We are a university group studying how a robot can look at, listen to and speak with people. We need a pan-tilt stereo camera head for the bench: a neck that pans and tilts, two camera eyes that each turn and raise independently, two microphones as ears and a loudspeaker as a mouth. Visitors will watch it, so it should read as a head from across a room.

It runs indoors for a few hours a day beside its operators. One button must stop every motor while the cameras stay live, and nothing may move again until someone asks. If power fails, the head must not drop.

We build one, in our own workshop. We supply two C-mount camera heads, 29 mm square, with 16 mm lenses and separate control units. The host computer has a 50-way ribbon port.

| Need | Target or limit |
|---|---|
| Neck pan | ±90°, 60°/s |
| Neck tilt | ±30°, 45°/s |
| Eye azimuth | ±25°, 60°/s |
| Eye elevation | ±30°, 90°/s |
| Distance between the eyes | 65 mm |
| Neck: smallest step | 0.1° or finer |
| Neck: time to full speed | 0.1 s |
| Point where the gazes cross, at 1 m: shift per azimuth step | 10 mm at most |
| Extra filter on each lens | 50 g |
| Supply | 24 V, 5 A at most |
| Mass with control units | 11 kg at most |
| Height in any position | 520 mm at most |
| Base on the bench, without cables | 280 × 240 mm at most |
| Quantity | 1 a year |
| Bought parts, material and outside work, cameras excluded | £3,000 |

## Design

**What the gaze asks of the motors**

With eyes 65 mm apart, one azimuth step of angle a moves the crossing point at 1 m by a × 1²/0.065. The 10 mm limit therefore needs a step under 0.037°. Elevation needs 90°/s more than fineness.

The eye motor is a 35 mm can-stack stepper: 7.5° a step, up to 2000 steps a second. One ratio cannot serve both axes:

- 50:1 on azimuth steps 0.15° and shifts the crossing by 40 mm.
- 250:1 on elevation needs 90/0.03 = 3000 steps a second.

So azimuth gets 250:1 (0.03°, 8 mm) and elevation 50:1, in the same ovoid gearbox. Steppers counted from home switches save six encoders, which the budget favours.

**Neck layout**

| Choice | Taken | Alternative, and why it loses |
|---|---|---|
| Pan | 5:1 gearmotor beside the axis, 18:72 gears | The same unit in line: 0.36° a step |
| Tilt | 10:1 gearmotor low in the column, 16:80 belt | The same unit on the tilt axis: 0.18° a step |
| Column | Two 6 mm cheeks, drive between them | Solid bar: a 58 mm drive hangs outside it |
| Base | Drive and boards under the deck | Behind the deck: a deeper base |

Pan steps 1.8/20 = 0.09° and tilt 1.8/50 = 0.036°.

**Torque, axis by axis**

The column and head are estimated at 3.7 kg, of which 2.4 kg tilts. I place both masses 0.1 m from their axes.

| Axis | Needed, N·m | Rated / peak, N·m |
|---|---|---|
| Pan | 0.037 kg·m² × 10.5 rad/s² = 0.4 | 3 / 6 |
| Tilt | 0.6 nose weight + 0.12 filters + 0.19 acceleration = 0.9 | 2 / 3.5 |
| Azimuth, neck tilted 30° | 0.34 kg × 9.81 × 0.025 m × (sin 30° + 0.25 for friction) = 0.06 | 0.2 / 0.5 |
| Elevation, with filter | 9.81 × (0.048 × 0.03 + 0.05 × 0.046) = 0.04 | 0.15 / 0.3 |

A half-kilogram steel block behind the tilt axis gives 0.25 N·m of balance. Full balance would take another 0.6/(9.81 × 0.051) = 1.2 kg, so I let the motor carry the rest. A spring-applied brake on the tilt motor holds 0.1 × 50 = 5 N·m without power.

**From bench to neck**

The pan drive ends 18 mm above the bench and hangs 72 mm below a 6 mm shelf. Gears and boards take the next 54 mm, and the 20 mm deck tops out at 170 mm.

The steel spindle runs in two 6004 bearings, 24 mm between centres. The head's overhang turns with the spindle and so circles round the outer rings. These are pressed in; the inner rings slide on and are clamped by a locknut.

The loudspeaker decides the tilt axis height. At 345 mm it passes the pan flange by 1.8 mm on the 30.3° stop. An axis 3 mm lower would touch; a higher one would lengthen the column for nothing.

For handling I take 50 N sideways at the tilt axis. Two cheeks 40 mm wide share it. The worst section is at the left one's 24 mm opening for the brake: 25 × 71.4/96 = 19 MPa. The axis moves about 0.3 mm.

Tilt stops are steel pegs in acetal sleeves. The drive's peak puts 3.5/0.028 = 125 N on one.

**Eyes that carry their own motors**

Each elevation gearbox is screwed to an upright and turns a U-shaped cradle. A 684 bearing carries the cradle's far side, so the camera does not hang from one 4 mm shaft. The eye's weight lies about 25 mm outside its azimuth axis, so it rests on an acetal disc that reaches 34 mm out. Pins in arc grooves stop both axes. Fully converged, the lens hoods stay 1.3 mm apart.

**Pieces and how they are made**

For one head, the mechanical pieces are cut from stock, without moulds or castings. Plate parts are cut from one side where possible, and inside corners in their outlines get cutter radii.

| Pieces | Material | Process |
|---|---|---|
| Deck, side plates, rails, shelf, mesh guard, foot block, cheeks, motor plate, hub, platform, tail, eye and ear parts, connector holder, clamp bar | aluminium 6061-T6 | milled |
| Bearing housing, pan flange, tilt pulley and pinion, shaft spacers | aluminium 6061-T6 | turned, then milled or drilled; spacers only turned |
| Pan spindle, bearing spacer | steel C45 | turned; spindle keyseat milled, spacer ground |
| Pan gear; pan pinion | steel C45; brass C360 | turned, hobbed |
| Tilt shaft | stainless 303 | turned, keyseats milled |
| Counterweight | steel S235 | milled |
| Stop panel, mesh cover, loudspeaker hanger, crown strip | aluminium 5052-H32 | laser-cut; bent or rolled |
| Loudspeaker bracket | steel DC01 | laser-cut, bent, painted |
| Thrust discs; stop buffers | acetal | laser-cut; turned |
| Circuit boards | FR4 | etched, assembled |

A steel deck would add 2.7 kg and break the mass limit.

The main bought parts are the gearmotors, bearings, a 300 mm HTD belt, optical home switches, connectors, microphones and loudspeaker.

**Power, stop and leads**

The coils total 5.2 A. At 0.4 chopper duty, with 0.2 A for brake, relay and logic, the supply gives 2.3 A. The stop button drops a relay that cuts all six drives and closes the brake; only the start button picks it up. Cameras have their own supply. The host's 50-way ribbon splits into 20 ways for the left driver board and 30 for the interface board.

Fourteen leads run outside the pan spindle in one loom, with a slack loop for tilt and another for pan. It is laid into screwed tie saddles from the side, and each lead has its own plug, so one lead can be replaced. Camera cables have service loops below connectors at the tail.

**Assembly and service**

1. Fit the housing and upper bearing to the deck. Join spindle, flange and foot block, and drop them in; from below add spacer, lower bearing and locknut.
2. Fit driver boards, gear and side plates.
3. Lift in the shelf with its drive and mesh guard, and slide the drive to set the mesh. Add the foot rails, then slide the mesh cover in from the front and screw it to the guard.
4. Screw the right cheek, with the tilt drive, to the foot block. Build hub, plates and eyes on the bench, slide their shaft into the right cheek and close the fork with the left.
5. Add pulley, ear arm, belt and tilt pinion. A key through the left cheek reaches the tensioning screws.
6. Fit crown, loudspeaker and microphones, then lay in the leads.

**Check against the brief**

| Target | Verdict |
|---|---|
| Pan and tilt range | Met: stops at 90.3° and 30.3° |
| Eye ranges | Met: stops at 25.5° and 31° |
| Pan, tilt and elevation speed | To be tested: 667, 1250 and 600 steps/s |
| Azimuth speed | To be tested: exactly the motor's 2000 steps/s, no margin. If it loses steps, the ratio must drop, to 202:1 at the lowest |
| Eyes 65 mm apart | Met |
| Neck step | Met one way: 0.09° and 0.036°. Not shown on reversal: the gearheads' play must be got from their maker |
| Full speed in 0.1 s | To be tested; rated torque is at least twice the need |
| Crossing-point shift | 8 mm by step; gearbox play to be tested. Only 0.037° of it makes 10 mm, and spur gears have more, so each azimuth axis needs a spring to take it up |
| 50 g filter | Met on torque. Room not shown, with 1.3 mm between the hoods: the group must give the filter's size |
| No drop without power | Neck met: 5 N·m against 0.7. The eyes have no brake and rely on gearbox friction: to be tested |
| One-button stop, no self-restart | Not shown: buttons and leads are drawn, but the relay and its holding circuit aren't in the model yet and must be added, then tested |
| Supply | Met: 2.3 A, though close to the 2.5 A fuse; the duty must be measured before the fuse is settled |
| Mass | Met by estimate: 9.0 kg |
| Height | Met: 468 mm, looking fully up |
| Base | Met: 242 × 203 mm |
| £3,000 | Not costed; open-loop steppers, one eye motor type and stock material serve it. Parts, stock and outside work must be priced before ordering |
| Reads as a head | Eyes, ears, mouth and crown are drawn; to be judged across a room |

Weak spots:

- A lost step stays unnoticed until the next homing.
- Pan gear backlash adds 0.06°, before the gearhead's own play.
- The loudspeaker hanger's rear corners pass the azimuth gearboxes by about 0.1 mm. Its screw holes let it shift 0.2 mm, so the corners must be cut back.
- The crown strip gives the head its outline but bends about 3.5 mm per newton at its front edge. It is no handle.

One I do not accept is an open mesh at the pan gears. Fingers would reach it from the front, and from the back round the end of the stop panel, and the drive's peak puts 6/0.036 = 167 N on the teeth, enough to crush a finger. So a milled guard on the shelf stands round the pinion and under the gear's rim, and a bent cover, held by two screws, closes it above. The gaps at the wheels are 2 mm at most.

The tilt belt and tilt stops are still open to fingers. The belt pulls 3.5/0.038 = 92 N and a stop takes 125 N, so both need guards too.

design.py (build123d, millimetres) builds the pieces and their assembly, and ends with product, the parts list, where each made piece names the folder of its shop programs. Its other words: bodies: what moves as one, the first standing still; joins: how the copies of a body hold; joints: a tree, each at 0 in the pose drawn; couples: gears, screws, belts and cables; cables: drawn only; order: each copy with the way it comes from, and how far; show: about six seconds of the product at work; beside: lies by the product; yearly: how many are made in a year; spec: the ratings, loads, sizes and flows of such a product; drives: what moves each axis; tools: tool points with their payload. Part 1 of 3:

FILE: design.py
"""Six-axis stereo sensor head: neck pan and tilt, and azimuth and elevation of each eye.

The pieces of a link share that link's origin, which lies on its axis.
Column, head and right eye have +x forward, +y to the robot's left and +z up; the left eye is turned half round about z.
"""

from math import acos, asin, cos, degrees, radians, sin, sqrt, tan

from build123d import *


X, Y, Z = Vector(1, 0, 0), Vector(0, 1, 0), Vector(0, 0, 1)
BOTH = (-1, 1)
UP, DOWN = (Align.CENTER, Align.CENTER, Align.MIN), (Align.CENTER, Align.CENTER, Align.MAX)


def seats(normal, points):
    """Places of holes and of what goes into them; the normal points out of the face."""
    return [Plane(origin=p, z_dir=normal).location for p in points]


def polar(r, angle):
    return r * cos(radians(angle)), r * sin(radians(angle))


# Screws and fits
PITCH = {2: 0.4, 3: 0.5, 4: 0.7, 5: 0.8}
CLEAR = {2: 2.4, 3: 3.4, 4: 4.5, 5: 5.5}
COUNTERBORE = {3: (6.5, 3.2), 4: (8, 4.5), 5: (10, 5.5)}  # diameter, depth
CAP_HEAD = {2: 3.8, 3: 5.5, 4: 7, 5: 8.5}
SUNK_HEAD = 2.24  # ISO 10642 head over the thread's diameter
LEAD = 0.4  # lead-in of bores, spigots and shaft ends
SLIP, PILOT = 0.02, 0.05  # taken off a shaft, and off a spigot
GRIP = 0.02  # interference of bearing seats, pins and plugs
BOND = 0.02  # play of a seat that takes retaining compound
SQUEEZE = 0.2  # interference of rubber sleeves
FLAT = 0.5  # depth of a set screw's flat
PLATE = 6  # shelf, side plates, cheeks, platform, tail and uprights
FLAG_D, DOWEL_D, STOP_D, EYE_STOP_D = 2, 4, 6, 3
GROOVE_PLAY = 1  # a stop pin's groove is so much wider than the pin

# Pose and travel. On the hard front stop the loudspeaker stays 1.8 clear of the pan flange; on their inner stops the lenses stay 1.3 apart.
HEADING, NOD = -52, 6  # the face from +x; the head above level
FRONT = -90  # heading at the middle of the pan range
PAN_RANGE, TILT_UP, TILT_DOWN, AZIMUTH_RANGE, ELEVATION_RANGE = 90, 30, 30, 25, 30
OVERRUN, AZIMUTH_OVERRUN, ELEVATION_OVERRUN = 0.3, 0.5, 1  # degrees from the end of a range to its stop

# Base
DECK_X, DECK_FRONT, BASE_Y, DECK_Z, DECK_T = 95, -103, 49, 170, 20
DECK_UNDER, SIDE_X, SIDE_FOOT = DECK_Z - DECK_T, DECK_X + PLATE, 42
RAIL_T, RAIL_Y, RAIL_H, RAIL_BEVEL = 20, 100, 62, 2
SHELF_Z = 96
SHELF_UNDER = SHELF_Z - PLATE
SIDE_SCREW_Y, RAIL_SCREW_Y, RAIL_SCREW_Z = 40, 28, 52
SIDES = [Rot(0, 0, 0), Rot(0, 0, 180)]
DECK_SCREWS = seats(X, [(SIDE_X, s * SIDE_SCREW_Y, DECK_Z - 8) for s in BOTH])
SHELF_SCREWS = seats(X, [(SIDE_X, s * SIDE_SCREW_Y, SHELF_Z - PLATE / 2) for s in BOTH])
RAIL_SCREWS = seats(X, [(SIDE_X + RAIL_T, s * RAIL_SCREW_Y, RAIL_SCREW_Z) for s in BOTH])

# Pan axis
RING_D, RING_Z, FLANGE_D, FLANGE_UNDER, FLANGE_Z = 94, 182, 86, 184, 194
PAN_BEARING = (20, 42, 12)  # 6004
HOUSING_D, HOUSING_FOOT, HOUSING_BORE, UPPER_BEARING_Z = 56, 141, 36, 165
HOUSING_SCREWS = seats(Z, [(*polar(37, 45 + 90 * k), RING_Z) for k in range(4)])
STOP_R, STOP_DEPTH = 27, 4
STOP_PIN = Pos(-STOP_R, 0, RING_Z - STOP_DEPTH + 1)
SPINDLE_HEAD_D, SPINDLE_HEAD_T, SPINDLE_SHOULDER_D, CENTRE_D, FLANGE_BORE, RECESS = 34, 8, 25, 6, 12, 2
SPINDLE_TOP = FLANGE_UNDER + RECESS
SPINDLE_SCREWS = seats(Z, [(*polar(13.5, 90 * k), FLANGE_Z) for k in range(4)])
NUT_D, NUT_T, NUT_PITCH = 32, 9.6, 1  # GUK self-locking nut, M20 x 1, which clamps both inner rings and their spacer
GEAR_MODULE, GEAR_TEETH, PINION_TEETH, BACKLASH = 1, 72, 18, 0.02  # taken off each wheel: 0.06 degrees of play at the head, under one step
GEAR_Z, GEAR_FACE, GEAR_TOP, GEAR_HUB_D, GEAR_BORE = 112, 10, 130, 32, 17
GEAR_SCREW_Z = (GEAR_Z + GEAR_FACE + GEAR_TOP) / 2
GEAR_KEY_W, GEAR_KEY_L, GEAR_KEY_Z, GEAR_KEYSEAT, GEAR_KEYWAY = 5, 14, 121.5, 3, 2.3  # DIN 6885 key, with the set screw on its back
PINION_Z, PINION_FACE, PINION_HUB_D, PINION_HUB_T = GEAR_Z - 1, GEAR_FACE + 2, 15, 9
PAN_CENTRES, PAN_RATIO = GEAR_MODULE * (GEAR_TEETH + PINION_TEETH) / 2, GEAR_TEETH / PINION_TEETH
PAN_DRIVE_D, PAN_DRIVE_L = 63, 72
PAN_PILOT_D, PAN_SQUARE, PAN_SHAFT_D = 38.1, 47.14, 8  # NEMA 23 face
MESH_SET = 0.5  # the drive slides so far in its seat, to set the mesh
PAN_DRIVE = Pos(PAN_CENTRES, 0, SHELF_UNDER)
PAN_DRIVE_HOLES = [(a * PAN_SQUARE / 2, b * PAN_SQUARE / 2) for a in BOTH for b in BOTH]
PAN_DRIVE_SCREWS = seats(Z, [(PAN_CENTRES + x, y, SHELF_Z) for x, y in PAN_DRIVE_HOLES])

# Guard of the pan gears' mesh. It rises with the shelf, outside the gear and clear of the pan flag; its cover then slides in from the front, over the gear
GUARD_X, GUARD_Y, GUARD_END, GUARD_FOOT, GUARD_TOP = (29, 60), 20, 29, 5, GEAR_Z + GEAR_FACE + 2
COVER_T, COVER_FOOT, COVER_NOTCH = 2, 107, 34  # the notch clears the gear's rim
COVER_PATH = [(GUARD_Y, GUARD_TOP + COVER_T / 2), (-GUARD_Y - COVER_T / 2, GUARD_TOP + COVER_T / 2), (-GUARD_Y - COVER_T / 2, COVER_FOOT)]
GUARD_SCREWS = seats(Z, [(PAN_CENTRES, s * 24.5, SHELF_Z + GUARD_FOOT) for s in BOTH])
COVER_SCREWS = seats(-Y, [(x, -GUARD_Y - COVER_T, 113) for x in (39, 54)])

# Home switches. Those of pan and eyes stand at one end of the range, where the flag stays in the beam up to the stop, so each homes one way only;
# tilt searches slowly between its two pegs, which bear the stalled drive
SWITCH_FOOT, SWITCH_HOLES, HOME_R = 1.5, 14, 26
SWITCH_SCREWS = seats(Z, [(s * SWITCH_HOLES / 2, 0, SWITCH_FOOT) for s in BOTH])
PAN_SWITCH = Rot(0, 0, FRONT + PAN_RANGE) * Pos(-HOME_R, 0, SHELF_Z)
PAN_FLAG = Pos(-HOME_R, 0, SHELF_Z + 4)

# Column
COLUMN_X, CHEEK_IN, FOOT_T, FOOT_Z, BLOCK_Z = 20, 24, 11, 228, 226
CHEEK_OUT = CHEEK_IN + PLATE
SPIGOT_D = 20
BLOCK_SCREWS = seats(-Z, [(a * 15, b * 18, FLANGE_UNDER) for a in BOTH for b in BOTH])
CHEEK_SCREWS = seats(Y, [(s * 12, CHEEK_IN + FOOT_T, 217) for s in BOTH])
CHEEK_DOWEL = seats(Y, [(5, CHEEK_IN, 204)])[0]
TIE_Z = FOOT_Z + 0.5

# Tilt axis
TILT_Z, TILT_CENTRES = 345, 71.4
MOTOR_Z = TILT_Z - TILT_CENTRES
TILT_BEARING = (10, 22, 6)  # 6900
BOSS_D, BOSS_Y, BOSS_BORE, SPACER_D, SPACER_BORE, END_THREAD = 30, 33, 19, 12.5, 10.1, 11
BELT_PITCH, BELT_W, BELT_T, CORD = 3, 6, 1.2, 0.38  # HTD 3M, 300 long; the cords lie 0.38 above the tips
PULLEY_TEETH, SPROCKET_TEETH, GROOVE_D, GROOVE_DEPTH, TIP_ROUND, TOOTH_FACE = 80, 16, 1.9, 1.2, 0.3, 7
GROOVE_SINK = GROOVE_DEPTH - GROOVE_D / 2
PULLEY_R, SPROCKET_R = (round(n * BELT_PITCH / 6.2832 - CORD, 2) for n in (PULLEY_TEETH, SPROCKET_TEETH))
PULLEY_Y, PULLEY_T, PULLEY_RIM_D = 41.5, 8, 78
SPROCKET_RIM_D, SPROCKET_RIM_T, SPROCKET_HUB_D, SPROCKET_L = 17, 1, 13, 6
SPROCKET_SCREW_Z = (SPROCKET_RIM_T + SPROCKET_L) / 2
SHAFT_Y, HUB_KEY_L, KEY_W, KEY_L, KEY_Y, KEYSEAT, KEYWAY = 41, 25, 3, 8, 37.2, 1.8, 1.4  # DIN 6885 keys
TILT_SHAFT_D, TILT_PILOT_D, GEARHEAD_D, GEARHEAD_L, TILT_MOTOR_D, TILT_MOTOR_L = 6, 12, 50, 13, 42, 29
BRAKE_D, BRAKE_L = 20, 16  # on the back of the tilt motor; it passes through the left cheek
GEARHEAD_HOLES = [(a * 12.7, b * 12.7) for a in BOTH for b in BOTH]
MOTOR_PLATE_T, MOTOR_PLATE_EARS, MOTOR_PLATE_END, TENSION = 3, (-35, 32), 7, 3
SHAFT_WAY_D, BRAKE_WAY_D, KEY_WAY_D = TILT_SHAFT_D + TENSION + 2, BRAKE_D + TENSION + 1, 5
MOTOR_PLATE_SCREWS = seats(Y, [(0, MOTOR_PLATE_T - CHEEK_IN, MOTOR_Z + ear) for ear in MOTOR_PLATE_EARS])
GEARHEAD_SCREWS = seats(Z, [(x, y, MOTOR_PLATE_T) for x, y in GEARHEAD_HOLES])
TILT_DRIVE = Plane((0, MOTOR_PLATE_T - CHEEK_IN, MOTOR_Z), X, -Y).location
TILT_SWITCH = Plane((0, CHEEK_OUT, TILT_Z - HOME_R), Z, Y).location

# Head frame
HUB_X, HUB_Y, HUB_TOP, HUB_STEP, HUB_BEVEL = 32, 20, 12, 8, 8
PLATFORM_Z, PLATFORM_Y, EYE_X, EYE_Y, EYE_Z, EYE_HALF = -10, 70, 76, 32.5, 24, 28
PLATFORM_UNDER = PLATFORM_Z - PLATE
TAIL_Z, TAIL_END, TAIL_NECK, TAIL_FRONT, TAIL_Y = -18, -90, -42, -6, 30
TAIL_UNDER = TAIL_Z - PLATE
CORNER_R = 5  # inside corners that a cutter leaves
WIRE_WAY_X, WIRE_WAY_D, GROMMET_WALL = 50, 12, 1.5
HUB_SCREWS = seats(Z, [(0, s * 8, HUB_TOP) for s in BOTH])  # they bear on the key and take up its play
PLATFORM_SCREWS = seats(-Z, [(x, s * 12, PLATFORM_UNDER) for x in (15, 26) for s in BOTH])
TAIL_SCREWS = seats(-Z, [(x, s * 12, TAIL_UNDER) for x in (-15, -26) for s in BOTH])
WEIGHT_X, WEIGHT_L, WEIGHT_TOP, WEIGHT_R = -51, 26, 24, 4
WEIGHT_SCREWS = seats(-Z, [(WEIGHT_X, s * 18, TAIL_UNDER) for s in BOTH])
TRIM_SCREWS = [seats(s * Y, [(WEIGHT_X, s * TAIL_Y, 12)])[0] for s in BOTH]
PEG_X, PEG_L, BUFFER_D, BUFFER_GRIP = 14, 16, 10, 0.05  # the pegs wear hard acetal sleeves
PEGS = seats(-Y, [(s * PEG_X, CHEEK_IN, round(TILT_Z + (under - BUFFER_D / 2 - PEG_X * sin(radians(a))) / cos(radians(a)), 1))
                  for s, under, a in ((1, PLATFORM_UNDER, TILT_DOWN + OVERRUN), (-1, TAIL_UNDER, TILT_UP + OVERRUN))])

# Crown and camera connectors; bent strips are given by their middle lines
CROWN_T, CROWN_W, CROWN_R, CROWN_CORNER = 1.5, 54, 88, 3
CROWN_PATH = [(TAIL_END - CROWN_T / 2, -26), (TAIL_END - CROWN_T / 2, 98), (96, 85)]
HOLDER_T, HOLDER_TOP, HOLDER_FOOT = 18, 2, -40
INLINE_D, INLINE_X, INLINE_Y, INLINE_TOP, INLINE_FOOT = 11, TAIL_END - CROWN_T - HOLDER_T / 2, 26, 8, -96
BAR_T, BAR_H = 6, 12
HOLDER_BACK = INLINE_X - HOLDER_T / 2
CROWN_SCREWS = seats(-X, [(HOLDER_BACK, s * 10, TAIL_Z - PLATE / 2) for s in BOTH])
BAR_SCREWS = seats(-X, [(HOLDER_BACK, s * 10, HOLDER_TOP - BAR_H / 2) for s in BOTH])
INLINE_SCREWS = seats(-X, [(HOLDER_BACK, s * INLINE_Y, -12) for s in BOTH])

# Ears: origin on the tilt axis in the pulley's face, +x up, +z outward
CLEVIS_X, CLEVIS_H, CLEVIS_W, CLEVIS_L, CLEVIS_ROOT, KNUCKLE = 22, 20, 18, 26, 11, 11
PIVOT_X, PIVOT_Z, EAR_LEAN = 19, 19, 33
CLEVIS_SCREWS = seats(-Z, [(17, s * 4.5, -PULLEY_T) for s in BOTH])
EAR_WIRE_X, EAR_WIRE_D, EAR_SLEEVE_BORE = 27.5, 5.5, 2  # the hole passes the microphone's plug, and a slit sleeve then fills it
PIVOT_SCREW = seats(Y, [(PIVOT_X, CLEVIS_W / 2, PIVOT_Z)])[0]
ARM_W, ARM_TAIL_T = 18, 3
SOCKET_FROM, SOCKET_TO, SLEEVE_D, STEM_D, MIC_D, FOAM_D, FOAM_FROM, FOAM_L = 5, 14, 8, 6, 9, 32, 25, 42

# Eyes: origin on the azimuth axis at the height of the tilt axis, -y outward
OVOID_R, OVOID_TIP_R, OVOID_T, OVOID_OFFSET, OVOID_EAR_T, OVOID_COVER, SEAM = 24, 11.5, 15, 25, 2, 2.5, 0.5
OVOID_EARS = [(s * 23.8, 12.7) for s in BOTH]  # the standard ovoid gearbox face
OVOID_SCREWS = seats(-Z, [(x, y, -OVOID_EAR_T) for x, y in OVOID_EARS])
OVOID_BOSS_D, EYE_SHAFT_D, EYE_SHAFT_L, CAN_D, CAN_L = 8, 4, 15, 35, 22
UPRIGHT_OUT, UPRIGHT_TOP, NOTCH_X, NOTCH_Z = PLATFORM_Y - EYE_Y, 47, 15, 6
UPRIGHT_IN = UPRIGHT_OUT - PLATE
EYE_FOOT, EYE_BASE_Z, EYE_BAR, PAD_Y = PLATFORM_Z + 1, 0, 8, 20
EYE_SCREW_Z = (EYE_FOOT + EYE_BASE_Z) / 2
DISC_R, DISC_LOBE_R, DISC_BORE, DISC_PIN_HOLE = 14, 17, EYE_SHAFT_D + 0.4, EYE_STOP_D + 0.2  # the thrust disc turns with the eye and reaches out under its motor
LENS_RELIEF = 2  # a bevel clears the lowered lens
AZIMUTH_STOP_R, ELEVATION_STOP_R, EYE_GROOVE_DEPTH = 28, 12, 3.5  # pins in eye base and cradle run in grooves of platform and upright
POST_Y, POST_T, NOSE_X, NOSE_H = 19.5, 5, -17, 6
EYE_BEARING = (4, 9, 4)  # 684
UPRIGHT_SCREWS = seats(-Y, [(s * 22, -UPRIGHT_OUT, EYE_SCREW_Z) for s in BOTH])
POST_SCREWS = seats(Y, [(s * 4.5, POST_Y + POST_T, EYE_SCREW_Z) for s in BOTH])
AZIMUTH_DRIVE = Pos(0, 0, PLATFORM_UNDER) * Rot(0, 0, 180)
ELEVATION_DRIVE = Plane((0, -UPRIGHT_OUT, EYE_Z), -X, Y).location
CAMERA_W, CAMERA_BACK, CAMERA_FRONT, LENS_FRONT, HOOD_R = 29, -20, 14, 46, 13.5
OUTLET_L = 6
OUTLET = Pos(CAMERA_BACK, 0, 4) * Rot(0, ELEVATION_RANGE - 90, 0)  # the cable leaves upward, so that it clears the pulley when the eye looks up
C_MOUNT, C_PITCH, C_LENGTH = 25.4, 0.794, 4  # C-mount, 1 inch x 32
CRADLE_GAP, CRADLE_FLOOR, CRADLE_IN, CRADLE_OUT, CRADLE_BOSS_R, CRADLE_BOSS_Y = CAMERA_W + 0.2, 3, 18.6, 21, 6.5, 30.5
CRADLE_UNDER = -CAMERA_W / 2 - CRADLE_FLOOR
CRADLE_SCREW_Y = -(CRADLE_OUT + CRADLE_BOSS_Y) / 2
CAMERA_SCREWS = seats(-Z, [(0, s * 8, CRADLE_UNDER) for s in BOTH])
FLAG_R, SWITCH_ANGLE, FLAG_DEPTH = 17, -35, 5.5  # the elevation flag meets its switch with the eye raised
(FLAG_X, FLAG_Z), (SWITCH_X, SWITCH_Z) = polar(FLAG_R, SWITCH_ANGLE - ELEVATION_RANGE), polar(FLAG_R, SWITCH_ANGLE)
ELEVATION_SWITCHES = [Plane((s * SWITCH_X, -UPRIGHT_IN, EYE_Z + SWITCH_Z), (s * SWITCH_X, 0, SWITCH_Z), Y).location for s in (1, -1)]
FLAG_Y = POST_Y + POST_T / 2
AZIMUTH_SWITCHES = [Pos(EYE_X, s * EYE_Y) * Rot(0, 0, -s * AZIMUTH_RANGE) * Plane((NOSE_X, -s * FLAG_Y, PLATFORM_Z), (NOSE_X, -s * FLAG_Y, 0), Z).location for s in BOTH]
AZIMUTH_STOP, ELEVATION_STOP = seats(-Z, [(0, -AZIMUTH_STOP_R, EYE_FOOT)])[0], seats(-Y, [(0, -CRADLE_OUT, -ELEVATION_STOP_R)])[0]
EYE_PLACES = [Pos(EYE_X, -EYE_Y, 0), Pos(EYE_X, EYE_Y, 0) * Rot(0, 0, 180)]

# Loudspeaker
SPEAKER_X, SPEAKER_Z, SPEAKER_LEAN = 113, -76, 7
SPEAKER_W, SPEAKER_BACK, SPEAKER_FRONT, SPEAKER_TOP, SPEAKER_FOOT = 66, -14, 36, 27, -31
HANGER_T, HANGER_W, HANGER_FOOT, BRACKET_T, BRACKET_W, BEND_R = 2, 60, -34, 1.5, 17, 2
HANGER_PATH = [(88, PLATFORM_UNDER - HANGER_T / 2), (101, PLATFORM_UNDER - HANGER_T / 2), (110, HANGER_FOOT + HANGER_T / 2), (124, HANGER_FOOT + HANGER_T / 2)]
BRACKET_Y, BRACKET_TOP, BRACKET_END = (SPEAKER_W + BRACKET_T) / 2, HANGER_FOOT - BRACKET_T / 2, SPEAKER_Z - BRACKET_W / 2
BRACKET_PATH = [(-BRACKET_Y, BRACKET_END), (-BRACKET_Y, BRACKET_TOP), (BRACKET_Y, BRACKET_TOP), (BRACKET_Y, BRACKET_END)]
HANGER_SCREWS = seats(-Z, [(93, s * 12, PLATFORM_UNDER - HANGER_T) for s in BOTH])
BRACKET_SCREWS = seats(Z, [(117.5, s * 15, HANGER_FOOT + HANGER_T) for s in BOTH])
SPEAKER_SCREWS = [seats(s * Y, [(SPEAKER_X, s * (SPEAKER_W / 2 + BRACKET_T), SPEAKER_Z)])[0] for s in BOTH]

# Boards: origin in the middle of the underside
BOARD_W, BOARD_D, BOARD_T, BOARD_GAP = 82, 64, 1.6, 12
BOARDS = [Pos(s * 51, -66, DECK_UNDER - BOARD_GAP - BOARD_T) for s in BOTH]
BOARD_SCREWS = seats(-Z, [(s * 36.5, y, 0) for s in BOTH for y in (-15, 12)])  # all ahead of the shelf, where a driver reaches them
SERVICE_AT, SERVICE_SIZE, SERVICE_WAYS, SERVICE_PITCH = (0, -25), (75, 10, 10), 29, 2.5
CHANNELS_AT, POWER_SOCKET_AT, RIBBON_HEADER_AT = [(k * 21.5, 26) for k in (-1, 0, 1)], (24, 12), (-15, 12)
AXIS_SOCKETS_AT, HOME_SOCKETS_AT = ([(x + beside, y) for x, y in CHANNELS_AT] for beside in (-5.2, 5))
NARROW_WAYS, WIDE_WAYS, RIBBON_PITCH = 20, 30, 1.27
# Keyed connectors (JST XH and PH, Molex PicoBlade, IDC): ways, pitch, height of the socket and of the plug in it
AXIS, HOME, BRAKE, POWER, PANEL, AUDIO = (4, 2, 6, 8.5), (3, 2, 6, 8.5), (2, 2, 6, 8.5), (2, 2.5, 7, 10.5), (3, 2.5, 7, 10.5), (2, 1.25, 4.7, 6)
NARROW, WIDE = (NARROW_WAYS, RIBBON_PITCH, 9, 15), (WIDE_WAYS, RIBBON_PITCH, 9, 15)

# The interface board hangs under the shelf, parts downward, behind the ribbon's header
INTERFACE_W, INTERFACE_D, INTERFACE_GAP = 72, 54, 3
INTERFACE = Pos(-34, -20, SHELF_UNDER - INTERFACE_GAP) * Rot(0, 180, 0)
INTERFACE_SCREWS = seats(Z, [(a * 32, b * 22, BOARD_T) for a in BOTH for b in BOTH])
SHELF_HEADER_AT, LINK_HEADER_AT, PANEL_SOCKET_AT, BRAKE_SOCKET_AT = (0, -16), (5 * RIBBON_PITCH, -6), (21, 22), (-12, 22)
OUTLET_SOCKETS_AT, AUDIO_SOCKETS_AT = [(9, 22), (-2, 22)], [(-31, k * 8) for k in (-1, 0, 1)]
WINDOW_AT, WINDOW_L, WINDOW_W = (-62, 19), 40, 16  # leads pass through the shelf with their plugs on

# Screwed tie saddles hold the loom, which is laid in from the side: bore of the tie, and height of its middle
LOOM_TIE, LEAD_TIE, CLAMP_FOOT = (11.4, 12), (6, 7.5), 2.5
CLAMP_SCREW = Pos(-7, 0, CLAMP_FOOT)
COLUMN_CLAMPS = [Pos(13, 0, BLOCK_Z), Plane((-COLUMN_X, 0, 214), -Z, -X).location]
SHELF_CLAMPS = [Plane((0, 42, SHELF_UNDER), Y, -Z).location, Plane((-52, -10, SHELF_Z), -Y, Z).location]
CROSSING_CLAMP = Pos(16, -42, SHELF_Z)
PLATFORM_CLAMPS = [Plane((53, s * 29, PLATFORM_UNDER), -s * Y, -Z).location for s in BOTH]

# Stop panel at the back of the shelf. Fingers can pass its end, so the mesh of the pan gears has its own guard
PANEL_X, PANEL_W, PANEL_T = -24, 134, 2
PANEL_PATH = [(32, SHELF_Z + PANEL_T / 2), (BASE_Y - PANEL_T / 2, SHELF_Z + PANEL_T / 2), (BASE_Y - PANEL_T / 2, 146)]
PANEL_SCREWS = seats(Z, [(PANEL_X + k * 56, 37, SHELF_Z + PANEL_T) for k in (-1, 0, 1)])
BUTTON_D, START_D, JACK_D, FUSE_D = 16, 12, 8, 12
BUTTON_L, START_L, JACK_L, FUSE_L = 28, 20, 13, 26
BUTTON_AT, START_AT, JACK_AT, FUSE_AT = (Plane((x, BASE_Y, z), X, Y).location for x, z in ((-73, 124), (-42, 136), (-20, 136), (-42, 115)))
PANEL_HOLES, PANEL_PLAY = [(BUTTON_AT, BUTTON_D), (START_AT, START_D), (JACK_AT, JACK_D), (FUSE_AT, FUSE_D)], 0.3

# On the table. The ribbon and the camera cables tie these to the robot.
UNIT_L, UNIT_W, UNIT_H = 98, 24, 42
UNITS = [Pos(-134, -157, 0) * Rot(0, 0, -48) * Pos(ahead, beside, 0) for ahead, beside in ((0, 0), (9, UNIT_W + 0.3))]
UNIT_SOCKETS, UNIT_VIDEO = seats(X, [(0, 0, UNIT_H / 2 + s * 13) for s in BOTH]), seats(X, [(0, 0, UNIT_H / 2)])[0]
MOTOR_LEAD, THIN_LEAD, CAMERA_LEAD, SUPPLY_LEAD, CAMERA_APART = 2.5, 1.4, 5, 1.6, 5.2
MARKER_D, MARKER_L = 9, 30  # a pale sleeve on the right camera's cable
MARKER = Plane((-215, -4, 24), z_dir=(0, -10, -1)).location
HOST_PLUG, HOST_PLUG_SIZE = Pos(50, -101, 0) * Rot(0, 0, 17), (16, 72, 15)

# Where the links stand
COLUMN = Rot(0, 0, HEADING)
HEAD = COLUMN * Pos(0, 0, TILT_Z) * Rot(0, -NOD, 0)
EARS = [HEAD * Plane((0, s * PULLEY_Y, 0), Z, s * Y).location for s in BOTH]
MICS = [ear * Pos(PIVOT_X, 0, PIVOT_Z) * Rot(0, -EAR_LEAN, 0) for ear in EARS]
EYES = [HEAD * place for place in EYE_PLACES]
CRADLES = [eye * Pos(0, 0, EYE_Z) for eye in EYES]
CAMERAS = [HEAD * Pos(EYE_X, s * EYE_Y, EYE_Z) for s in BOTH]
POSTS = [HEAD * Pos(EYE_X, s * (EYE_Y - FLAG_Y), 0) for s in BOTH]
SPEAKER = HEAD * Pos(SPEAKER_X, 0, SPEAKER_Z) * Rot(0, -SPEAKER_LEAN, 0)
PAIR_TIES = [COLUMN * Plane((-73, -2, 189), Z, (-1, 3, 0)).location, COLUMN * Plane((-77, 21, 188), Z, Y).location, Plane((-141, 99, 13), Z, (-2, -1, 0)).location]
PAN_PINION = Pos(PAN_CENTRES, 0, 0) * Rot(0, 0, 180 / PINION_TEETH - PAN_RATIO * HEADING)
SPROCKET = COLUMN * Plane((0, -PULLEY_Y, MOTOR_Z), X, -Y).location


# Features. Holes go down from the current locations, and begin `start` below them.


def block(x, y, z, mode=Mode.ADD):
    """A block between pairs of faces."""
    with Locations((sum(x) / 2, sum(y) / 2, sum(z) / 2)):
        Box(abs(x[1] - x[0]), abs(y[1] - y[0]), abs(z[1] - z[0]), mode=mode)


def both(size):
    return -size, size


def bore(d, depth, start=0, lead=0):
    with Locations((0, 0, -start)):
        Cylinder(d / 2, depth, align=DOWN, mode=Mode.SUBTRACT)
        if lead:
            Cone(d / 2, d / 2 + lead, lead, align=DOWN, mode=Mode.SUBTRACT)


def tapped(size, depth, start=0):
    """A blind thread, with its core hole three pitches deeper."""
    bore(size, depth, start)
    bore(size - PITCH[size], depth + 3 * PITCH[size], start)


def countersunk(size, depth):
    bore(CLEAR[size], depth, lead=(SUNK_HEAD * size - CLEAR[size]) / 2)


def counterbored(size, depth):
    bore(CLEAR[size], depth)
    bore(*COUNTERBORE[size])


def section(points):
    """The half section of a turned piece, from corners (radius, z) or (radius, z, chamfer)."""
    with BuildSketch(Plane.XZ) as sketch:
        Polygon(*[p[:2] for p in points], align=None)
        for r, z, size in (p for p in points if len(p) == 3):
            chamfer(sketch.vertices().sort_by_distance((r, z, 0))[0], size)
    return sketch.sketch


def outline(points, plane=Plane.XY):
    """A flat outline from corners (u, v) or (u, v, radius)."""
    with BuildSketch(plane) as sketch:
        Polygon(*[p[:2] for p in points], align=None)
        for u, v, radius in (p for p in points if len(p) == 3):
            fillet(sketch.vertices().sort_by_distance((u, v, 0))[0], radius)
    return sketch.sketch


def mirrored(points):
    """Corners on the +v side, and their like on the -v side."""
    return points + [(p[0], -p[1], *p[2:]) for p in reversed(points)]


def pear(r0, r1, apart, plane=Plane.XY):
    """Two circles and their tangents: r0 about the origin, r1 further along +v."""
    lean = degrees(asin((r0 - r1) / apart))
    (u0, v0), (u1, v1) = polar(r0, lean), polar(r1, lean)
    with BuildSketch(plane) as sketch:
        with BuildLine():
            ThreePointArc((-u0, v0), (0, -r0), (u0, v0))
            ThreePointArc((u1, apart + v1), (0, apart + r1), (-u1, apart + v1))
            for s in BOTH:
                Line((s * u0, v0), (s * u1, apart + v1))
        make_face()
    return sketch.sketch


def bent(path, thickness, radius, plane):
    """The section of a bent strip."""
    with BuildSketch(plane) as sketch:
        with BuildLine():
            FilletPolyline(*path, radius=radius + thickness / 2)
        trace(line_width=thickness)
    return sketch.sketch


def involute_teeth(count, z):
    """A 20 degree spur gear with a tooth on +x."""
    pitch_r = GEAR_MODULE * count / 2
    base_r, root_r, tip_r = pitch_r * cos(radians(20)), pitch_r - 1.25 * GEAR_MODULE, pitch_r + GEAR_MODULE
    roll = lambda r: degrees(tan(acos(base_r / r)) - acos(base_r / r)) if r > base_r else 0
    half = lambda r: 90 / count - degrees(BACKLASH / 2 / pitch_r) + roll(pitch_r) - roll(r)
    radii = (max(base_r, root_r), pitch_r, tip_r)
    with BuildSketch(Plane.XY.offset(z)) as tooth:
        with BuildLine():
            for s in BOTH:
                ThreePointArc(*[polar(r, s * half(r)) for r in radii])
            ThreePointArc(polar(tip_r, -half(tip_r)), (tip_r, 0), polar(tip_r, half(tip_r)))
            Polyline(*[polar(r, s * half(radii[0])) for r, s in ((radii[0], -1), (root_r - 1, -1), (root_r - 1, 1), (radii[0], 1))])
        make_face()
    with BuildSketch(Plane.XY.offset(z)) as wheel:
        Circle(root_r)
        with PolarLocations(0, count):
            add(tooth.sketch_local)
    return wheel.sketch


def belt_grooves(tip_r, count):
    """The room round the teeth of an HTD wheel: round grooves between rounded tips."""
    with BuildSketch() as wheel:
        Circle(tip_r)
        with PolarLocations(tip_r - GROOVE_SINK, count):
            Circle(GROOVE_D / 2, mode=Mode.SUBTRACT)
        fillet(wheel.vertices(), TIP_ROUND)
    with BuildSketch() as room:
        Circle(tip_r + 0.5)
        add(wheel.sketch, mode=Mode.SUBTRACT)
    return room.sketch


def ear_holes():
    """What pulley and ear arm have alike: the keyway, and the holes for the clevis and its lead."""
    block((0, TILT_BEARING[0] / 2 + KEYWAY), both(KEY_W / 2), (0, BOSS_Y - PULLEY_Y), Mode.SUBTRACT)
    with Locations(*CLEVIS_SCREWS):
        countersunk(3, PULLEY_T)
    with Locations((EAR_WIRE_X, 0)):
        bore(EAR_WIRE_D, PULLEY_T)


def keyseat(shaft_r, depth, width, length, z):
    """A key's seat on the +x side of a shaft along z."""
    with BuildSketch(Plane.YZ.offset(shaft_r - depth)) as seat:
        with Locations((0, z)):
            SlotOverall(length, width, rotation=90)
    return seat.sketch


def stop_groove(plane, r, pin_d, middle, swing):
    """The arc in which a pin at radius r swings so many degrees to each side of the middle."""
    half = swing - degrees(GROOVE_PLAY / 2 / r)
    with BuildSketch(plane) as groove:
        SlotArc(Edge.make_circle(r, start_angle=middle - half, end_angle=middle + half), pin_d + GROOVE_PLAY)
    return groove.sketch


def switch_holes(*places):
    with Locations(*[place * screw for place in places for screw in SWITCH_SCREWS]):
        bore(2, PLATE, SWITCH_FOOT)


# The base


def make_deck():
    with BuildPart() as deck:
        block(both(DECK_X), (DECK_FRONT, BASE_Y), (DECK_UNDER, DECK_Z))
        with Locations((0, 0, DECK_Z)):
            bore(HOUSING_D, DECK_T, lead=LEAD)
        with Locations(*HOUSING_SCREWS):
            tapped(5, 12, RING_Z - DECK_Z)
        with Locations(*[side * screw for side in SIDES for screw in DECK_SCREWS]):
            tapped(4, 12, PLATE)
        with Locations(*[board * screw for board in BOARDS for screw in BOARD_SCREWS]):
            tapped(3, 6, BOARD_T + BOARD_GAP)
    return deck.part


def make_side_plate():
    with BuildPart() as plate:
        block((DECK_X, SIDE_X), both(BASE_Y), (SIDE_FOOT, DECK_Z))
        with Locations(*DECK_SCREWS):
            countersunk(4, PLATE)
        with Locations(*SHELF_SCREWS):
            countersunk(3, PLATE)
        with Locations(*RAIL_SCREWS):
            bore(5, PLATE, RAIL_T)
    return plate.part


def make_foot_rail():
    with BuildPart() as rail:
        block((SIDE_X, SIDE_X + RAIL_T), both(RAIL_Y), (0, RAIL_H))
        chamfer(rail.edges().group_by(Axis.Z)[-1], RAIL_BEVEL)
        with Locations(*RAIL_SCREWS):
            counterbored(5, RAIL_T)
    return rail.part


def make_shelf():
    with BuildPart() as shelf:
        block(both(DECK_X), both(BASE_Y), (SHELF_UNDER, SHELF_Z))
        with BuildSketch(Plane.XY.offset(SHELF_UNDER)):
            with Locations((PAN_CENTRES, 0)):
                SlotCenterToCenter(MESH_SET, PAN_PILOT_D)
            with Locations(WINDOW_AT):
                SlotOverall(WINDOW_L, WINDOW_W)
        extrude(amount=PLATE, mode=Mode.SUBTRACT)
        chamfer([edge for wire in shelf.faces().sort_by(Axis.Z)[0].inner_wires() for edge in wire.edges()], LEAD)
        with Locations(*PAN_DRIVE_SCREWS):
            bore(CLEAR[4], PLATE)
        with Locations(*PANEL_SCREWS):
            bore(3, PLATE, PANEL_T)
        with Locations(*GUARD_SCREWS):
            bore(3, PLATE, GUARD_FOOT)
        with Locations(*[INTERFACE * screw for screw in INTERFACE_SCREWS]):
            bore(3, PLATE, BOARD_T + INTERFACE_GAP)
        with Locations(*[clamp * CLAMP_SCREW for clamp in (*SHELF_CLAMPS, CROSSING_CLAMP)]):
            bore(3, PLATE, CLAMP_FOOT)
        switch_holes(PAN_SWITCH)
        with Locations(*[side * screw for side in SIDES for screw in SHELF_SCREWS]):
            tapped(3, 8, PLATE)
    return shelf.part


def make_stop_panel():
    with BuildPart() as panel:
        extrude(bent(PANEL_PATH, PANEL_T, BEND_R, Plane.YZ.offset(PANEL_X)), PANEL_W / 2, both=True)
        with Locations(*PANEL_SCREWS):
            bore(CLEAR[3], PANEL_T)
        for place, d in PANEL_HOLES:
            with Locations(place):
                bore(d + PANEL_PLAY, PANEL_T)
    return panel.part


def make_driver_board():
    with BuildPart() as board:
        Box(BOARD_W, BOARD_D, BOARD_T, align=UP)
        with Locations(*BOARD_SCREWS):
            bore(3.2, BOARD_T)
    return board.part


def make_interface_board():
    with BuildPart() as board:
        Box(INTERFACE_W, INTERFACE_D, BOARD_T, align=UP)
        with Locations(*INTERFACE_SCREWS):
            bore(3.2, BOARD_T)
    return board.part


# The pan axis. Half sections are corners (radius, z, chamfer).

# The head's weight circles round the outer rings, so they are pressed in; the inner rings slide on a g6 journal
SEAT_R, JOURNAL_R = (PAN_BEARING[1] - GRIP) / 2, (PAN_BEARING[0] - SLIP / 2) / 2
HOUSING_SECTION = [
    (SEAT_R, RING_Z, LEAD), (RING_D / 2, RING_Z, LEAD), (RING_D / 2, DECK_Z), ((HOUSING_D - PILOT) / 2, DECK_Z),
    ((HOUSING_D - PILOT) / 2, HOUSING_FOOT, 1), (SEAT_R, HOUSING_FOOT, LEAD), (SEAT_R, HOUSING_FOOT + PAN_BEARING[2]),
    (HOUSING_BORE / 2, HOUSING_FOOT + PAN_BEARING[2]), (HOUSING_BORE / 2, UPPER_BEARING_Z), (SEAT_R, UPPER_BEARING_Z)]
THREAD_R, RELIEF_R, RELIEF_Z = PAN_BEARING[0] / 2, PAN_BEARING[0] / 2 - 0.75, both(1)
SPINDLE_SECTION = [
    (0, SPINDLE_TOP), ((SPINDLE_HEAD_D - PILOT) / 2, SPINDLE_TOP, LEAD), ((SPINDLE_HEAD_D - PILOT) / 2, SPINDLE_TOP - SPINDLE_HEAD_T),
    (SPINDLE_SHOULDER_D / 2, SPINDLE_TOP - SPINDLE_HEAD_T), (SPINDLE_SHOULDER_D / 2, UPPER_BEARING_Z + PAN_BEARING[2]), (JOURNAL_R, UPPER_BEARING_Z + PAN_BEARING[2]),
    (JOURNAL_R, HOUSING_FOOT + RELIEF_Z[1]), (RELIEF_R, HOUSING_FOOT + RELIEF_Z[1]), (RELIEF_R, HOUSING_FOOT + RELIEF_Z[0]), (THREAD_R, HOUSING_FOOT + RELIEF_Z[0]),
    (THREAD_R, GEAR_TOP, 0.7), ((GEAR_BORE - SLIP) / 2, GEAR_TOP), ((GEAR_BORE - SLIP) / 2, GEAR_Z, LEAD), (CENTRE_D / 2, GEAR_Z), (0, GEAR_Z + CENTRE_D / 2)]
# The spacer is ground to suit the housing and its two bearings, so that the tight nut leaves a light preload
BEARING_SPACER_Z, BEARING_SPACER_BORE = HOUSING_FOOT + PAN_BEARING[2], PAN_BEARING[0] + 0.1
BEARING_SPACER_SECTION = [
    (BEARING_SPACER_BORE / 2, UPPER_BEARING_Z, LEAD), (SPINDLE_SHOULDER_D / 2, UPPER_BEARING_Z), (SPINDLE_SHOULDER_D / 2, BEARING_SPACER_Z), (BEARING_SPACER_BORE / 2, BEARING_SPACER_Z)]
FLANGE_SECTION = [
    (FLANGE_BORE / 2, FLANGE_Z + RECESS), ((SPIGOT_D - PILOT) / 2, FLANGE_Z + RECESS, LEAD), ((SPIGOT_D - PILOT) / 2, FLANGE_Z), (FLANGE_D / 2, FLANGE_Z, 1),
    (FLANGE_D / 2, FLANGE_UNDER, LEAD), (SPINDLE_HEAD_D / 2, FLANGE_UNDER, LEAD), (SPINDLE_HEAD_D / 2, SPINDLE_TOP), (FLANGE_BORE / 2, SPINDLE_TOP)]
GEAR_TIP_R, PINION_TIP_R = (GEAR_MODULE * (n + 2) / 2 for n in (GEAR_TEETH, PINION_TEETH))
GEAR_SECTION = [
    (GEAR_BORE / 2, GEAR_TOP, LEAD), (GEAR_HUB_D / 2, GEAR_TOP, LEAD), (GEAR_HUB_D / 2, GEAR_Z + GEAR_FACE), (GEAR_TIP_R, GEAR_Z + GEAR_FACE),
    (GEAR_TIP_R, GEAR_Z), (GEAR_BORE / 2, GEAR_Z, LEAD)]
PINION_SECTION = [
    (PAN_SHAFT_D / 2, PINION_Z + PINION_FACE, LEAD), (PINION_TIP_R, PINION_Z + PINION_FACE), (PINION_TIP_R, PINION_Z), (PINION_HUB_D / 2, PINION_Z),
    (PINION_HUB_D / 2, PINION_Z - PINION_HUB_T, LEAD), (PAN_SHAFT_D / 2, PINION_Z - PINION_HUB_T, LEAD)]
GEAR_SCREW = seats(X, [(GEAR_HUB_D / 2, 0, GEAR_SCREW_Z)])[0]
PINION_SCREW = seats(X, [(PINION_HUB_D / 2, 0, PINION_Z - PINION_HUB_T / 2)])[0]


def make_bearing_housing():
    with BuildPart() as housing:
        revolve(section(HOUSING_SECTION))
        with Locations(*HOUSING_SCREWS):
            counterbored(5, RING_Z - DECK_Z)
        extrude(stop_groove(Plane.XY.offset(RING_Z), STOP_R, STOP_D, -FRONT, PAN_RANGE + OVERRUN), STOP_DEPTH, dir=-Z, mode=Mode.SUBTRACT)
    return housing.part


def make_pan_spindle():
    with BuildPart() as spindle:
        revolve(section(SPINDLE_SECTION))
        with Locations(*SPINDLE_SCREWS):
            bore(4, SPINDLE_HEAD_T, FLANGE_Z - SPINDLE_TOP)
        extrude(keyseat(GEAR_BORE / 2, GEAR_KEYSEAT, GEAR_KEY_W, GEAR_KEY_L, GEAR_KEY_Z), GEAR_KEYSEAT, dir=X, mode=Mode.SUBTRACT)
    return spindle.part


def make_bearing_spacer():
    with BuildPart() as spacer:
        revolve(section(BEARING_SPACER_SECTION))
    return spacer.part


def make_pan_flange():
    with BuildPart() as flange:
        revolve(section(FLANGE_SECTION))
        with Locations(*SPINDLE_SCREWS):
            bore(CLEAR[4], FLANGE_Z - SPINDLE_TOP)
            bore(COUNTERBORE[4][0], COUNTERBORE[4][1] + RECESS, -RECESS)
        with Locations(*BLOCK_SCREWS):
            counterbored(5, FLANGE_Z - FLANGE_UNDER)
        with Locations(*seats(-Z, [(-STOP_R, 0, FLANGE_UNDER)])):
            bore(STOP_D - GRIP, FLANGE_Z - FLANGE_UNDER, lead=LEAD)
    return flange.part


def make_pan_gear():
    with BuildPart() as gear:
        revolve(section(GEAR_SECTION[:3] + [(GEAR_HUB_D / 2, GEAR_Z), (GEAR_BORE / 2, GEAR_Z)]))
        extrude(involute_teeth(GEAR_TEETH, GEAR_Z), GEAR_FACE)
        with Locations(*seats(-Z, [(0, 0, GEAR_Z)])):
            bore(GEAR_BORE, GEAR_FACE, lead=LEAD)
        with Locations(*seats(-Z, [(-HOME_R, 0, GEAR_Z)])):
            bore(FLAG_D + BOND, GEAR_FACE, lead=LEAD)
        with Locations(GEAR_SCREW):
            bore(5, GEAR_HUB_D / 2)
        block((0, GEAR_BORE / 2 + GEAR_KEYWAY), both(GEAR_KEY_W / 2), (GEAR_Z, GEAR_TOP), Mode.SUBTRACT)
    return gear.part


def make_pan_pinion():
    with BuildPart() as pinion:
        revolve(section([(PAN_SHAFT_D / 2, PINION_Z)] + PINION_SECTION[3:]))
        extrude(involute_teeth(PINION_TEETH, PINION_Z), PINION_FACE)
        with Locations((0, 0, PINION_Z + PINION_FACE)):
            bore(PAN_SHAFT_D, PINION_FACE, lead=LEAD)
        with Locations(PINION_SCREW):
            bore(4, PINION_HUB_D / 2)
    return pinion.part


def make_mesh_guard():
    with BuildPart() as guard:
        block(GUARD_X, both(GUARD_Y), (SHELF_Z, GUARD_TOP))
        chamfer(guard.edges().group_by(Axis.Z)[-1].sort_by(Axis.Y)[0], BEND_R)  # room for the cover's bend
        block(GUARD_X, both(GUARD_END), (SHELF_Z, SHELF_Z + GUARD_FOOT))
        with Locations((0, 0, GUARD_TOP)):
            bore(2 * (GEAR_TIP_R + 1), GUARD_TOP - GEAR_Z + 1)
        with Locations((PAN_CENTRES, 0, GUARD_TOP)):
            bore(2 * (PINION_TIP_R + 1.5), GUARD_TOP - SHELF_Z)
        with Locations(*GUARD_SCREWS):
            bore(CLEAR[3], GUARD_FOOT)
        with Locations(*COVER_SCREWS):
            tapped(3, 5, COVER_T)
    return guard.part


def make_mesh_cover():
    with BuildPart() as cover:
        extrude(bent(COVER_PATH, COVER_T, BEND_R, Plane.YZ.offset(sum(GUARD_X) / 2)), (GUARD_X[1] - GUARD_X[0]) / 2, both=True)
        block((GUARD_X[0], COVER_NOTCH), (-GUARD_Y - COVER_T, BEND_R - GUARD_Y), (COVER_FOOT, GUARD_TOP + COVER_T), Mode.SUBTRACT)
        with Locations(*COVER_SCREWS):
            bore(CLEAR[3], COVER_T)
    return cover.part


# The column and the tilt axis


def make_foot_block():
    with BuildPart() as foot:
        block(both(COLUMN_X), both(CHEEK_IN), (FLANGE_Z, BLOCK_Z))
        with Locations(*[clamp * CLAMP_SCREW for clamp in COLUMN_CLAMPS]):
            tapped(3, 7, CLAMP_FOOT)
        with Locations(*seats(-Z, [(0, 0, FLANGE_Z)])):
            bore(SPIGOT_D, RECESS + 0.5, lead=LEAD)
        with Locations(*BLOCK_SCREWS):
            tapped(5, 10, FLANGE_Z - FLANGE_UNDER)
        with Locations(*[side * screw for side in SIDES for screw in CHEEK_SCREWS]):
            tapped(5, 12, FOOT_T)
        with Locations(*[side * CHEEK_DOWEL for side in SIDES]):
            bore(DOWEL_D - GRIP, 7, lead=LEAD)
    return foot.part


def cheek():
    """What both cheeks have alike, on the left side."""
    inner = Plane.XZ.offset(-CHEEK_IN)
    with BuildPart() as plate:
        with BuildSketch(inner):
            with Locations((0, TILT_Z)):
                Circle(COLUMN_X)
                Rectangle(2 * COLUMN_X, TILT_Z - FLANGE_Z, align=(Align.CENTER, Align.MAX))
        extrude(amount=-PLATE)
        block(both(COLUMN_X), (CHEEK_IN, CHEEK_IN + FOOT_T), (FLANGE_Z, FOOT_Z))
        with Locations(*seats(Y, [(0, BOSS_Y, TILT_Z)])):
            Cylinder(BOSS_D / 2, BOSS_Y - CHEEK_OUT, align=DOWN)
            bore(TILT_BEARING[1] - GRIP, TILT_BEARING[2], lead=LEAD)
            bore(BOSS_BORE, BOSS_Y - CHEEK_IN)
        with Locations(*CHEEK_SCREWS):
            counterbored(5, FOOT_T)
        with Locations(CHEEK_DOWEL * Rot(180, 0, 0)):
            bore(DOWEL_D, 7, lead=LEAD)
    return plate.part


def make_right_cheek():
    with BuildPart() as right:
        add(cheek(), rotation=(0, 0, 180))
        with Locations(TILT_DRIVE * Rot(180, 0, 0)):
            bore(SHAFT_WAY_D, PLATE, MOTOR_PLATE_T)
        with Locations(*MOTOR_PLATE_SCREWS):
            bore(4, PLATE, MOTOR_PLATE_T)
    return right.part


def make_left_cheek():
    with BuildPart() as left:
        add(cheek())
        switch_holes(TILT_SWITCH)
        with Locations(*seats(Y, [(0, CHEEK_OUT, MOTOR_Z)])):
            bore(BRAKE_WAY_D, PLATE)
        with Locations(*PEGS):
            bore(STOP_D - GRIP, PLATE, lead=LEAD)
        with Locations(*MOTOR_PLATE_SCREWS):  # a key reaches the belt's tensioning screws through these
            bore(KEY_WAY_D, PLATE, MOTOR_PLATE_T - CHEEK_IN - CHEEK_OUT)
    return left.part


def make_motor_plate():
    low, high = MOTOR_PLATE_EARS
    side = [(high + MOTOR_PLATE_END, MOTOR_PLATE_END), (COLUMN_X, COLUMN_X), (-COLUMN_X, COLUMN_X), (low - MOTOR_PLATE_END, MOTOR_PLATE_END)]
    with BuildPart() as plate:
        extrude(outline([(x, y, CORNER_R) for y, x in mirrored(side)]), MOTOR_PLATE_T, dir=Z)
        with BuildSketch():
            with Locations((0, low), (0, high)):
                SlotCenterToCenter(TENSION, CLEAR[4], rotation=90)
        extrude(amount=MOTOR_PLATE_T, mode=Mode.SUBTRACT)
        with Locations(Rot(180, 0, 0)):
            bore(TILT_PILOT_D, MOTOR_PLATE_T, lead=LEAD)
        with Locations(*GEARHEAD_SCREWS):
            countersunk(3, MOTOR_PLATE_T)
    return plate.part


TILT_R = TILT_BEARING[0] / 2
PULLEY_SECTION = [
    (TILT_R, 0, LEAD), (PULLEY_R, 0), (PULLEY_R, -TOOTH_FACE), (PULLEY_RIM_D / 2, -TOOTH_FACE), (PULLEY_RIM_D / 2, -PULLEY_T),
    (SPACER_D / 2, -PULLEY_T), (SPACER_D / 2, BOSS_Y - PULLEY_Y), (TILT_R, BOSS_Y - PULLEY_Y, LEAD)]
SPROCKET_SECTION = [
    (TILT_SHAFT_D / 2, SPROCKET_L, LEAD), (SPROCKET_HUB_D / 2, SPROCKET_L, LEAD), (SPROCKET_HUB_D / 2, SPROCKET_RIM_T), (SPROCKET_RIM_D / 2, SPROCKET_RIM_T),
    (SPROCKET_RIM_D / 2, 0), (SPROCKET_R, 0), (SPROCKET_R, -TOOTH_FACE), (TILT_SHAFT_D / 2, -TOOTH_FACE, LEAD)]
SPROCKET_SCREW = seats(X, [(SPROCKET_HUB_D / 2, 0, SPROCKET_SCREW_Z)])[0]
SHAFT_SECTION = [(0, SHAFT_Y), (TILT_R - SLIP / 2, SHAFT_Y, LEAD), (TILT_R - SLIP / 2, -SHAFT_Y, LEAD), (0, -SHAFT_Y)]
SPACER_L = BOSS_Y - TILT_BEARING[2] - HUB_Y  # the cheeks spring to the stack's length: 0.1 takes 5 N
SPACER_SECTION = [(SPACER_BORE / 2, SPACER_L), (SPACER_D / 2, SPACER_L), (SPACER_D / 2, 0), (SPACER_BORE / 2, 0, LEAD)]
BUFFER_SECTION = [((STOP_D - BUFFER_GRIP) / 2, PEG_L - PLATE), (BUFFER_D / 2, PEG_L - PLATE), (BUFFER_D / 2, 0), ((STOP_D - BUFFER_GRIP) / 2, 0, LEAD)]


def make_tilt_pulley():
    with BuildPart() as pulley:
        revolve(section(PULLEY_SECTION))
        extrude(belt_grooves(PULLEY_R, PULLEY_TEETH), TOOTH_FACE, dir=-Z, mode=Mode.SUBTRACT)
        ear_holes()
    return pulley.part


def make_tilt_pinion():
    with BuildPart() as pinion:
        revolve(section(SPROCKET_SECTION))
        extrude(belt_grooves(SPROCKET_R, SPROCKET_TEETH), TOOTH_FACE, dir=-Z, mode=Mode.SUBTRACT)
        with Locations(SPROCKET_SCREW):
            bore(3, SPROCKET_HUB_D / 2)
    return pinion.part


def make_tilt_shaft():
    with BuildPart() as shaft:
        revolve(section(SHAFT_SECTION))
        extrude(keyseat(TILT_R, KEYSEAT, KEY_W, HUB_KEY_L, 0), KEYSEAT, dir=X, mode=Mode.SUBTRACT)
        for s in BOTH:  # the outer seats run out at the ends; the end washers keep the keys in
            extrude(keyseat(TILT_R, KEYSEAT, KEY_W, 2 * KEY_L, s * (KEY_Y + KEY_L / 2)), KEYSEAT, dir=X, mode=Mode.SUBTRACT)
        with Locations(*[seats(s * Z, [(0, 0, s * SHAFT_Y)])[0] for s in BOTH]):
            tapped(4, END_THREAD)
    return shaft.part


def make_spacer():
    with BuildPart() as spacer:
        revolve(section(SPACER_SECTION))
    return spacer.part


def make_stop_buffer():
    with BuildPart() as buffer:
        revolve(section(BUFFER_SECTION))
    return buffer.part


# The head


def make_head_hub():
    corners = [(-HUB_X, TAIL_Z), (HUB_STEP, TAIL_Z), (HUB_STEP, PLATFORM_Z), (HUB_X, PLATFORM_Z), (HUB_X, HUB_TOP), (-HUB_X, HUB_TOP)]
    with BuildPart() as hub:
        extrude(outline(corners, Plane.XZ), HUB_Y, both=True)
        chamfer(hub.edges().filter_by(Axis.Y).group_by(Axis.Z)[-1], HUB_BEVEL)
        with Locations(*[Plane((0, s * HUB_Y, 0), X, s * Y) for s in BOTH]):
            bore(2 * TILT_R, HUB_Y, lead=LEAD)
        with Locations(*HUB_SCREWS):
            bore(4, HUB_TOP - 1)
        block(both(KEY_W / 2), both(HUB_Y), (0, TILT_R + KEYWAY), Mode.SUBTRACT)
        with Locations(*PLATFORM_SCREWS, *TAIL_SCREWS):
            tapped(4, 8, PLATE)
    return hub.part

def make_eye_platform():
    corners = mirrored([(HUB_STEP, HUB_Y), (EYE_X - EYE_HALF, HUB_Y, CORNER_R), (EYE_X - EYE_HALF, PLATFORM_Y), (EYE_X + EYE_HALF, PLATFORM_Y)])
    with BuildPart() as platform:
        extrude(outline(corners, Plane.XY.offset(PLATFORM_UNDER)), PLATE, dir=Z)
        chamfer(platform.edges().group_by(Axis.Z)[-1].sort_by(Axis.X)[-1], LENS_RELIEF)
        with Locations(*[eye * AZIMUTH_DRIVE * Rot(180, 0, 0) for eye in EYE_PLACES]):
            bore(OVOID_BOSS_D, PLATE, lead=LEAD)
        with Locations(*[eye * AZIMUTH_DRIVE * screw for eye in EYE_PLACES for screw in OVOID_SCREWS]):
            bore(3, PLATE, OVOID_EAR_T)
        with Locations(*HANGER_SCREWS):
            bore(3, PLATE, HANGER_T)
        with Locations(*PLATFORM_SCREWS):
            countersunk(4, PLATE)
        with Locations((WIRE_WAY_X, 0, PLATFORM_Z)):
            bore(WIRE_WAY_D, PLATE, lead=LEAD)
        switch_holes(*AZIMUTH_SWITCHES)
        with Locations(*[clamp * CLAMP_SCREW for clamp in PLATFORM_CLAMPS]):
            bore(3, PLATE, CLAMP_FOOT)
        for eye in EYE_PLACES:
            groove = stop_groove(Plane(eye).offset(PLATFORM_Z), AZIMUTH_STOP_R, EYE_STOP_D, -90, AZIMUTH_RANGE + AZIMUTH_OVERRUN)
            extrude(groove, EYE_GROOVE_DEPTH, dir=-Z, mode=Mode.SUBTRACT)
    return platform.part


def make_tail_plate():
    corners = mirrored([(TAIL_END, TAIL_Y), (TAIL_NECK, TAIL_Y), (TAIL_NECK, HUB_Y, CORNER_R), (TAIL_FRONT, HUB_Y)])
    with BuildPart() as tail:
        extrude(outline(corners, Plane.XY.offset(TAIL_UNDER)), PLATE, dir=Z)
        with Locations(*TAIL_SCREWS):
            countersunk(4, PLATE)
        with Locations(*WEIGHT_SCREWS):
            countersunk(5, PLATE)
        with Locations(*CROWN_SCREWS):
            tapped(3, 8, HOLDER_T + CROWN_T)
    return tail.part


def make_counterweight():
    with BuildPart() as weight:
        block((WEIGHT_X - WEIGHT_L / 2, WEIGHT_X + WEIGHT_L / 2), both(TAIL_Y), (TAIL_Z, WEIGHT_TOP))
        fillet(weight.edges().filter_by(Axis.Y).group_by(Axis.Z)[-1], WEIGHT_R)
        with Locations(*WEIGHT_SCREWS):
            tapped(5, 12, PLATE)
        with Locations(*TRIM_SCREWS):  # for trim washers
            tapped(4, 10)
    return weight.part


def make_crown_strip():
    with BuildPart() as crown:
        extrude(bent(CROWN_PATH, CROWN_T, CROWN_R, Plane.XZ), CROWN_W / 2, both=True)
        corners = [(x, s * CROWN_W / 2, z) for x, z in (CROWN_PATH[0], CROWN_PATH[-1]) for s in BOTH]
        fillet([crown.edges().sort_by_distance(corner)[0] for corner in corners], CROWN_CORNER)
        with Locations(*CROWN_SCREWS, *BAR_SCREWS):
            bore(CLEAR[3], CROWN_T + 1, HOLDER_T)
    return crown.part


def make_connector_holder():
    with BuildPart() as holder:
        with BuildSketch(Plane.XY.offset(HOLDER_FOOT)):
            with Locations((INLINE_X, 0)):
                SlotCenterToCenter(2 * INLINE_Y, HOLDER_T, rotation=90)
        extrude(amount=HOLDER_TOP - HOLDER_FOOT)
        with Locations(*[(INLINE_X, s * INLINE_Y, HOLDER_TOP) for s in BOTH]):
            bore(INLINE_D, HOLDER_TOP - HOLDER_FOOT, lead=LEAD)
        with Locations(*CROWN_SCREWS, *BAR_SCREWS):
            counterbored(3, HOLDER_T)
        with Locations(*INLINE_SCREWS):
            bore(3, HOLDER_T / 2)
    return holder.part


def make_clamp_bar():
    with BuildPart() as bar:
        block((TAIL_END, TAIL_END + BAR_T), both(CROWN_W / 2), (HOLDER_TOP - BAR_H, HOLDER_TOP))
        with Locations(*BAR_SCREWS):
            bore(3, BAR_T, HOLDER_T + CROWN_T)
    return bar.part


def make_ear_arm():
    top = CLEVIS_X + CLEVIS_H / 2
    with BuildPart() as arm:
        extrude(outline(mirrored([(top, ARM_W / 2, 2), (-HOME_R - 4, ARM_W / 2, 6)])), PULLEY_T, dir=-Z)
        block((-ARM_W / 2, -2 * HOME_R), both(ARM_W), (-ARM_TAIL_T, -PULLEY_T), Mode.SUBTRACT)
        with Locations(*seats(-Z, [(0, 0, BOSS_Y - PULLEY_Y)])):
            Cylinder(SPACER_D / 2, PULLEY_Y - BOSS_Y, align=DOWN)
            bore(2 * TILT_R, PULLEY_Y - BOSS_Y, lead=LEAD)
        with Locations((-HOME_R, 0)):
            bore(FLAG_D, ARM_TAIL_T)
        ear_holes()
    return arm.part


def make_ear_clevis():
    with BuildPart() as clevis:
        with Locations((CLEVIS_X, 0)):
            Box(CLEVIS_H, CLEVIS_W, CLEVIS_L, align=UP)
            with Locations((0, 0, CLEVIS_ROOT)):
                Box(CLEVIS_H, KNUCKLE, CLEVIS_L, align=UP, mode=Mode.SUBTRACT)
        chamfer(clevis.edges().filter_by(Axis.X).group_by(Axis.Z)[-1], LEAD)
        with Locations(PIVOT_SCREW):
            bore(CLEAR[3], CLEVIS_W / 2)
            bore(3, CLEVIS_W)
        with Locations(*CLEVIS_SCREWS):
            tapped(3, 6, PULLEY_T)
        with Locations((EAR_WIRE_X, 0, CLEVIS_ROOT)):
            bore(EAR_WIRE_D, CLEVIS_ROOT)
    return clevis.part
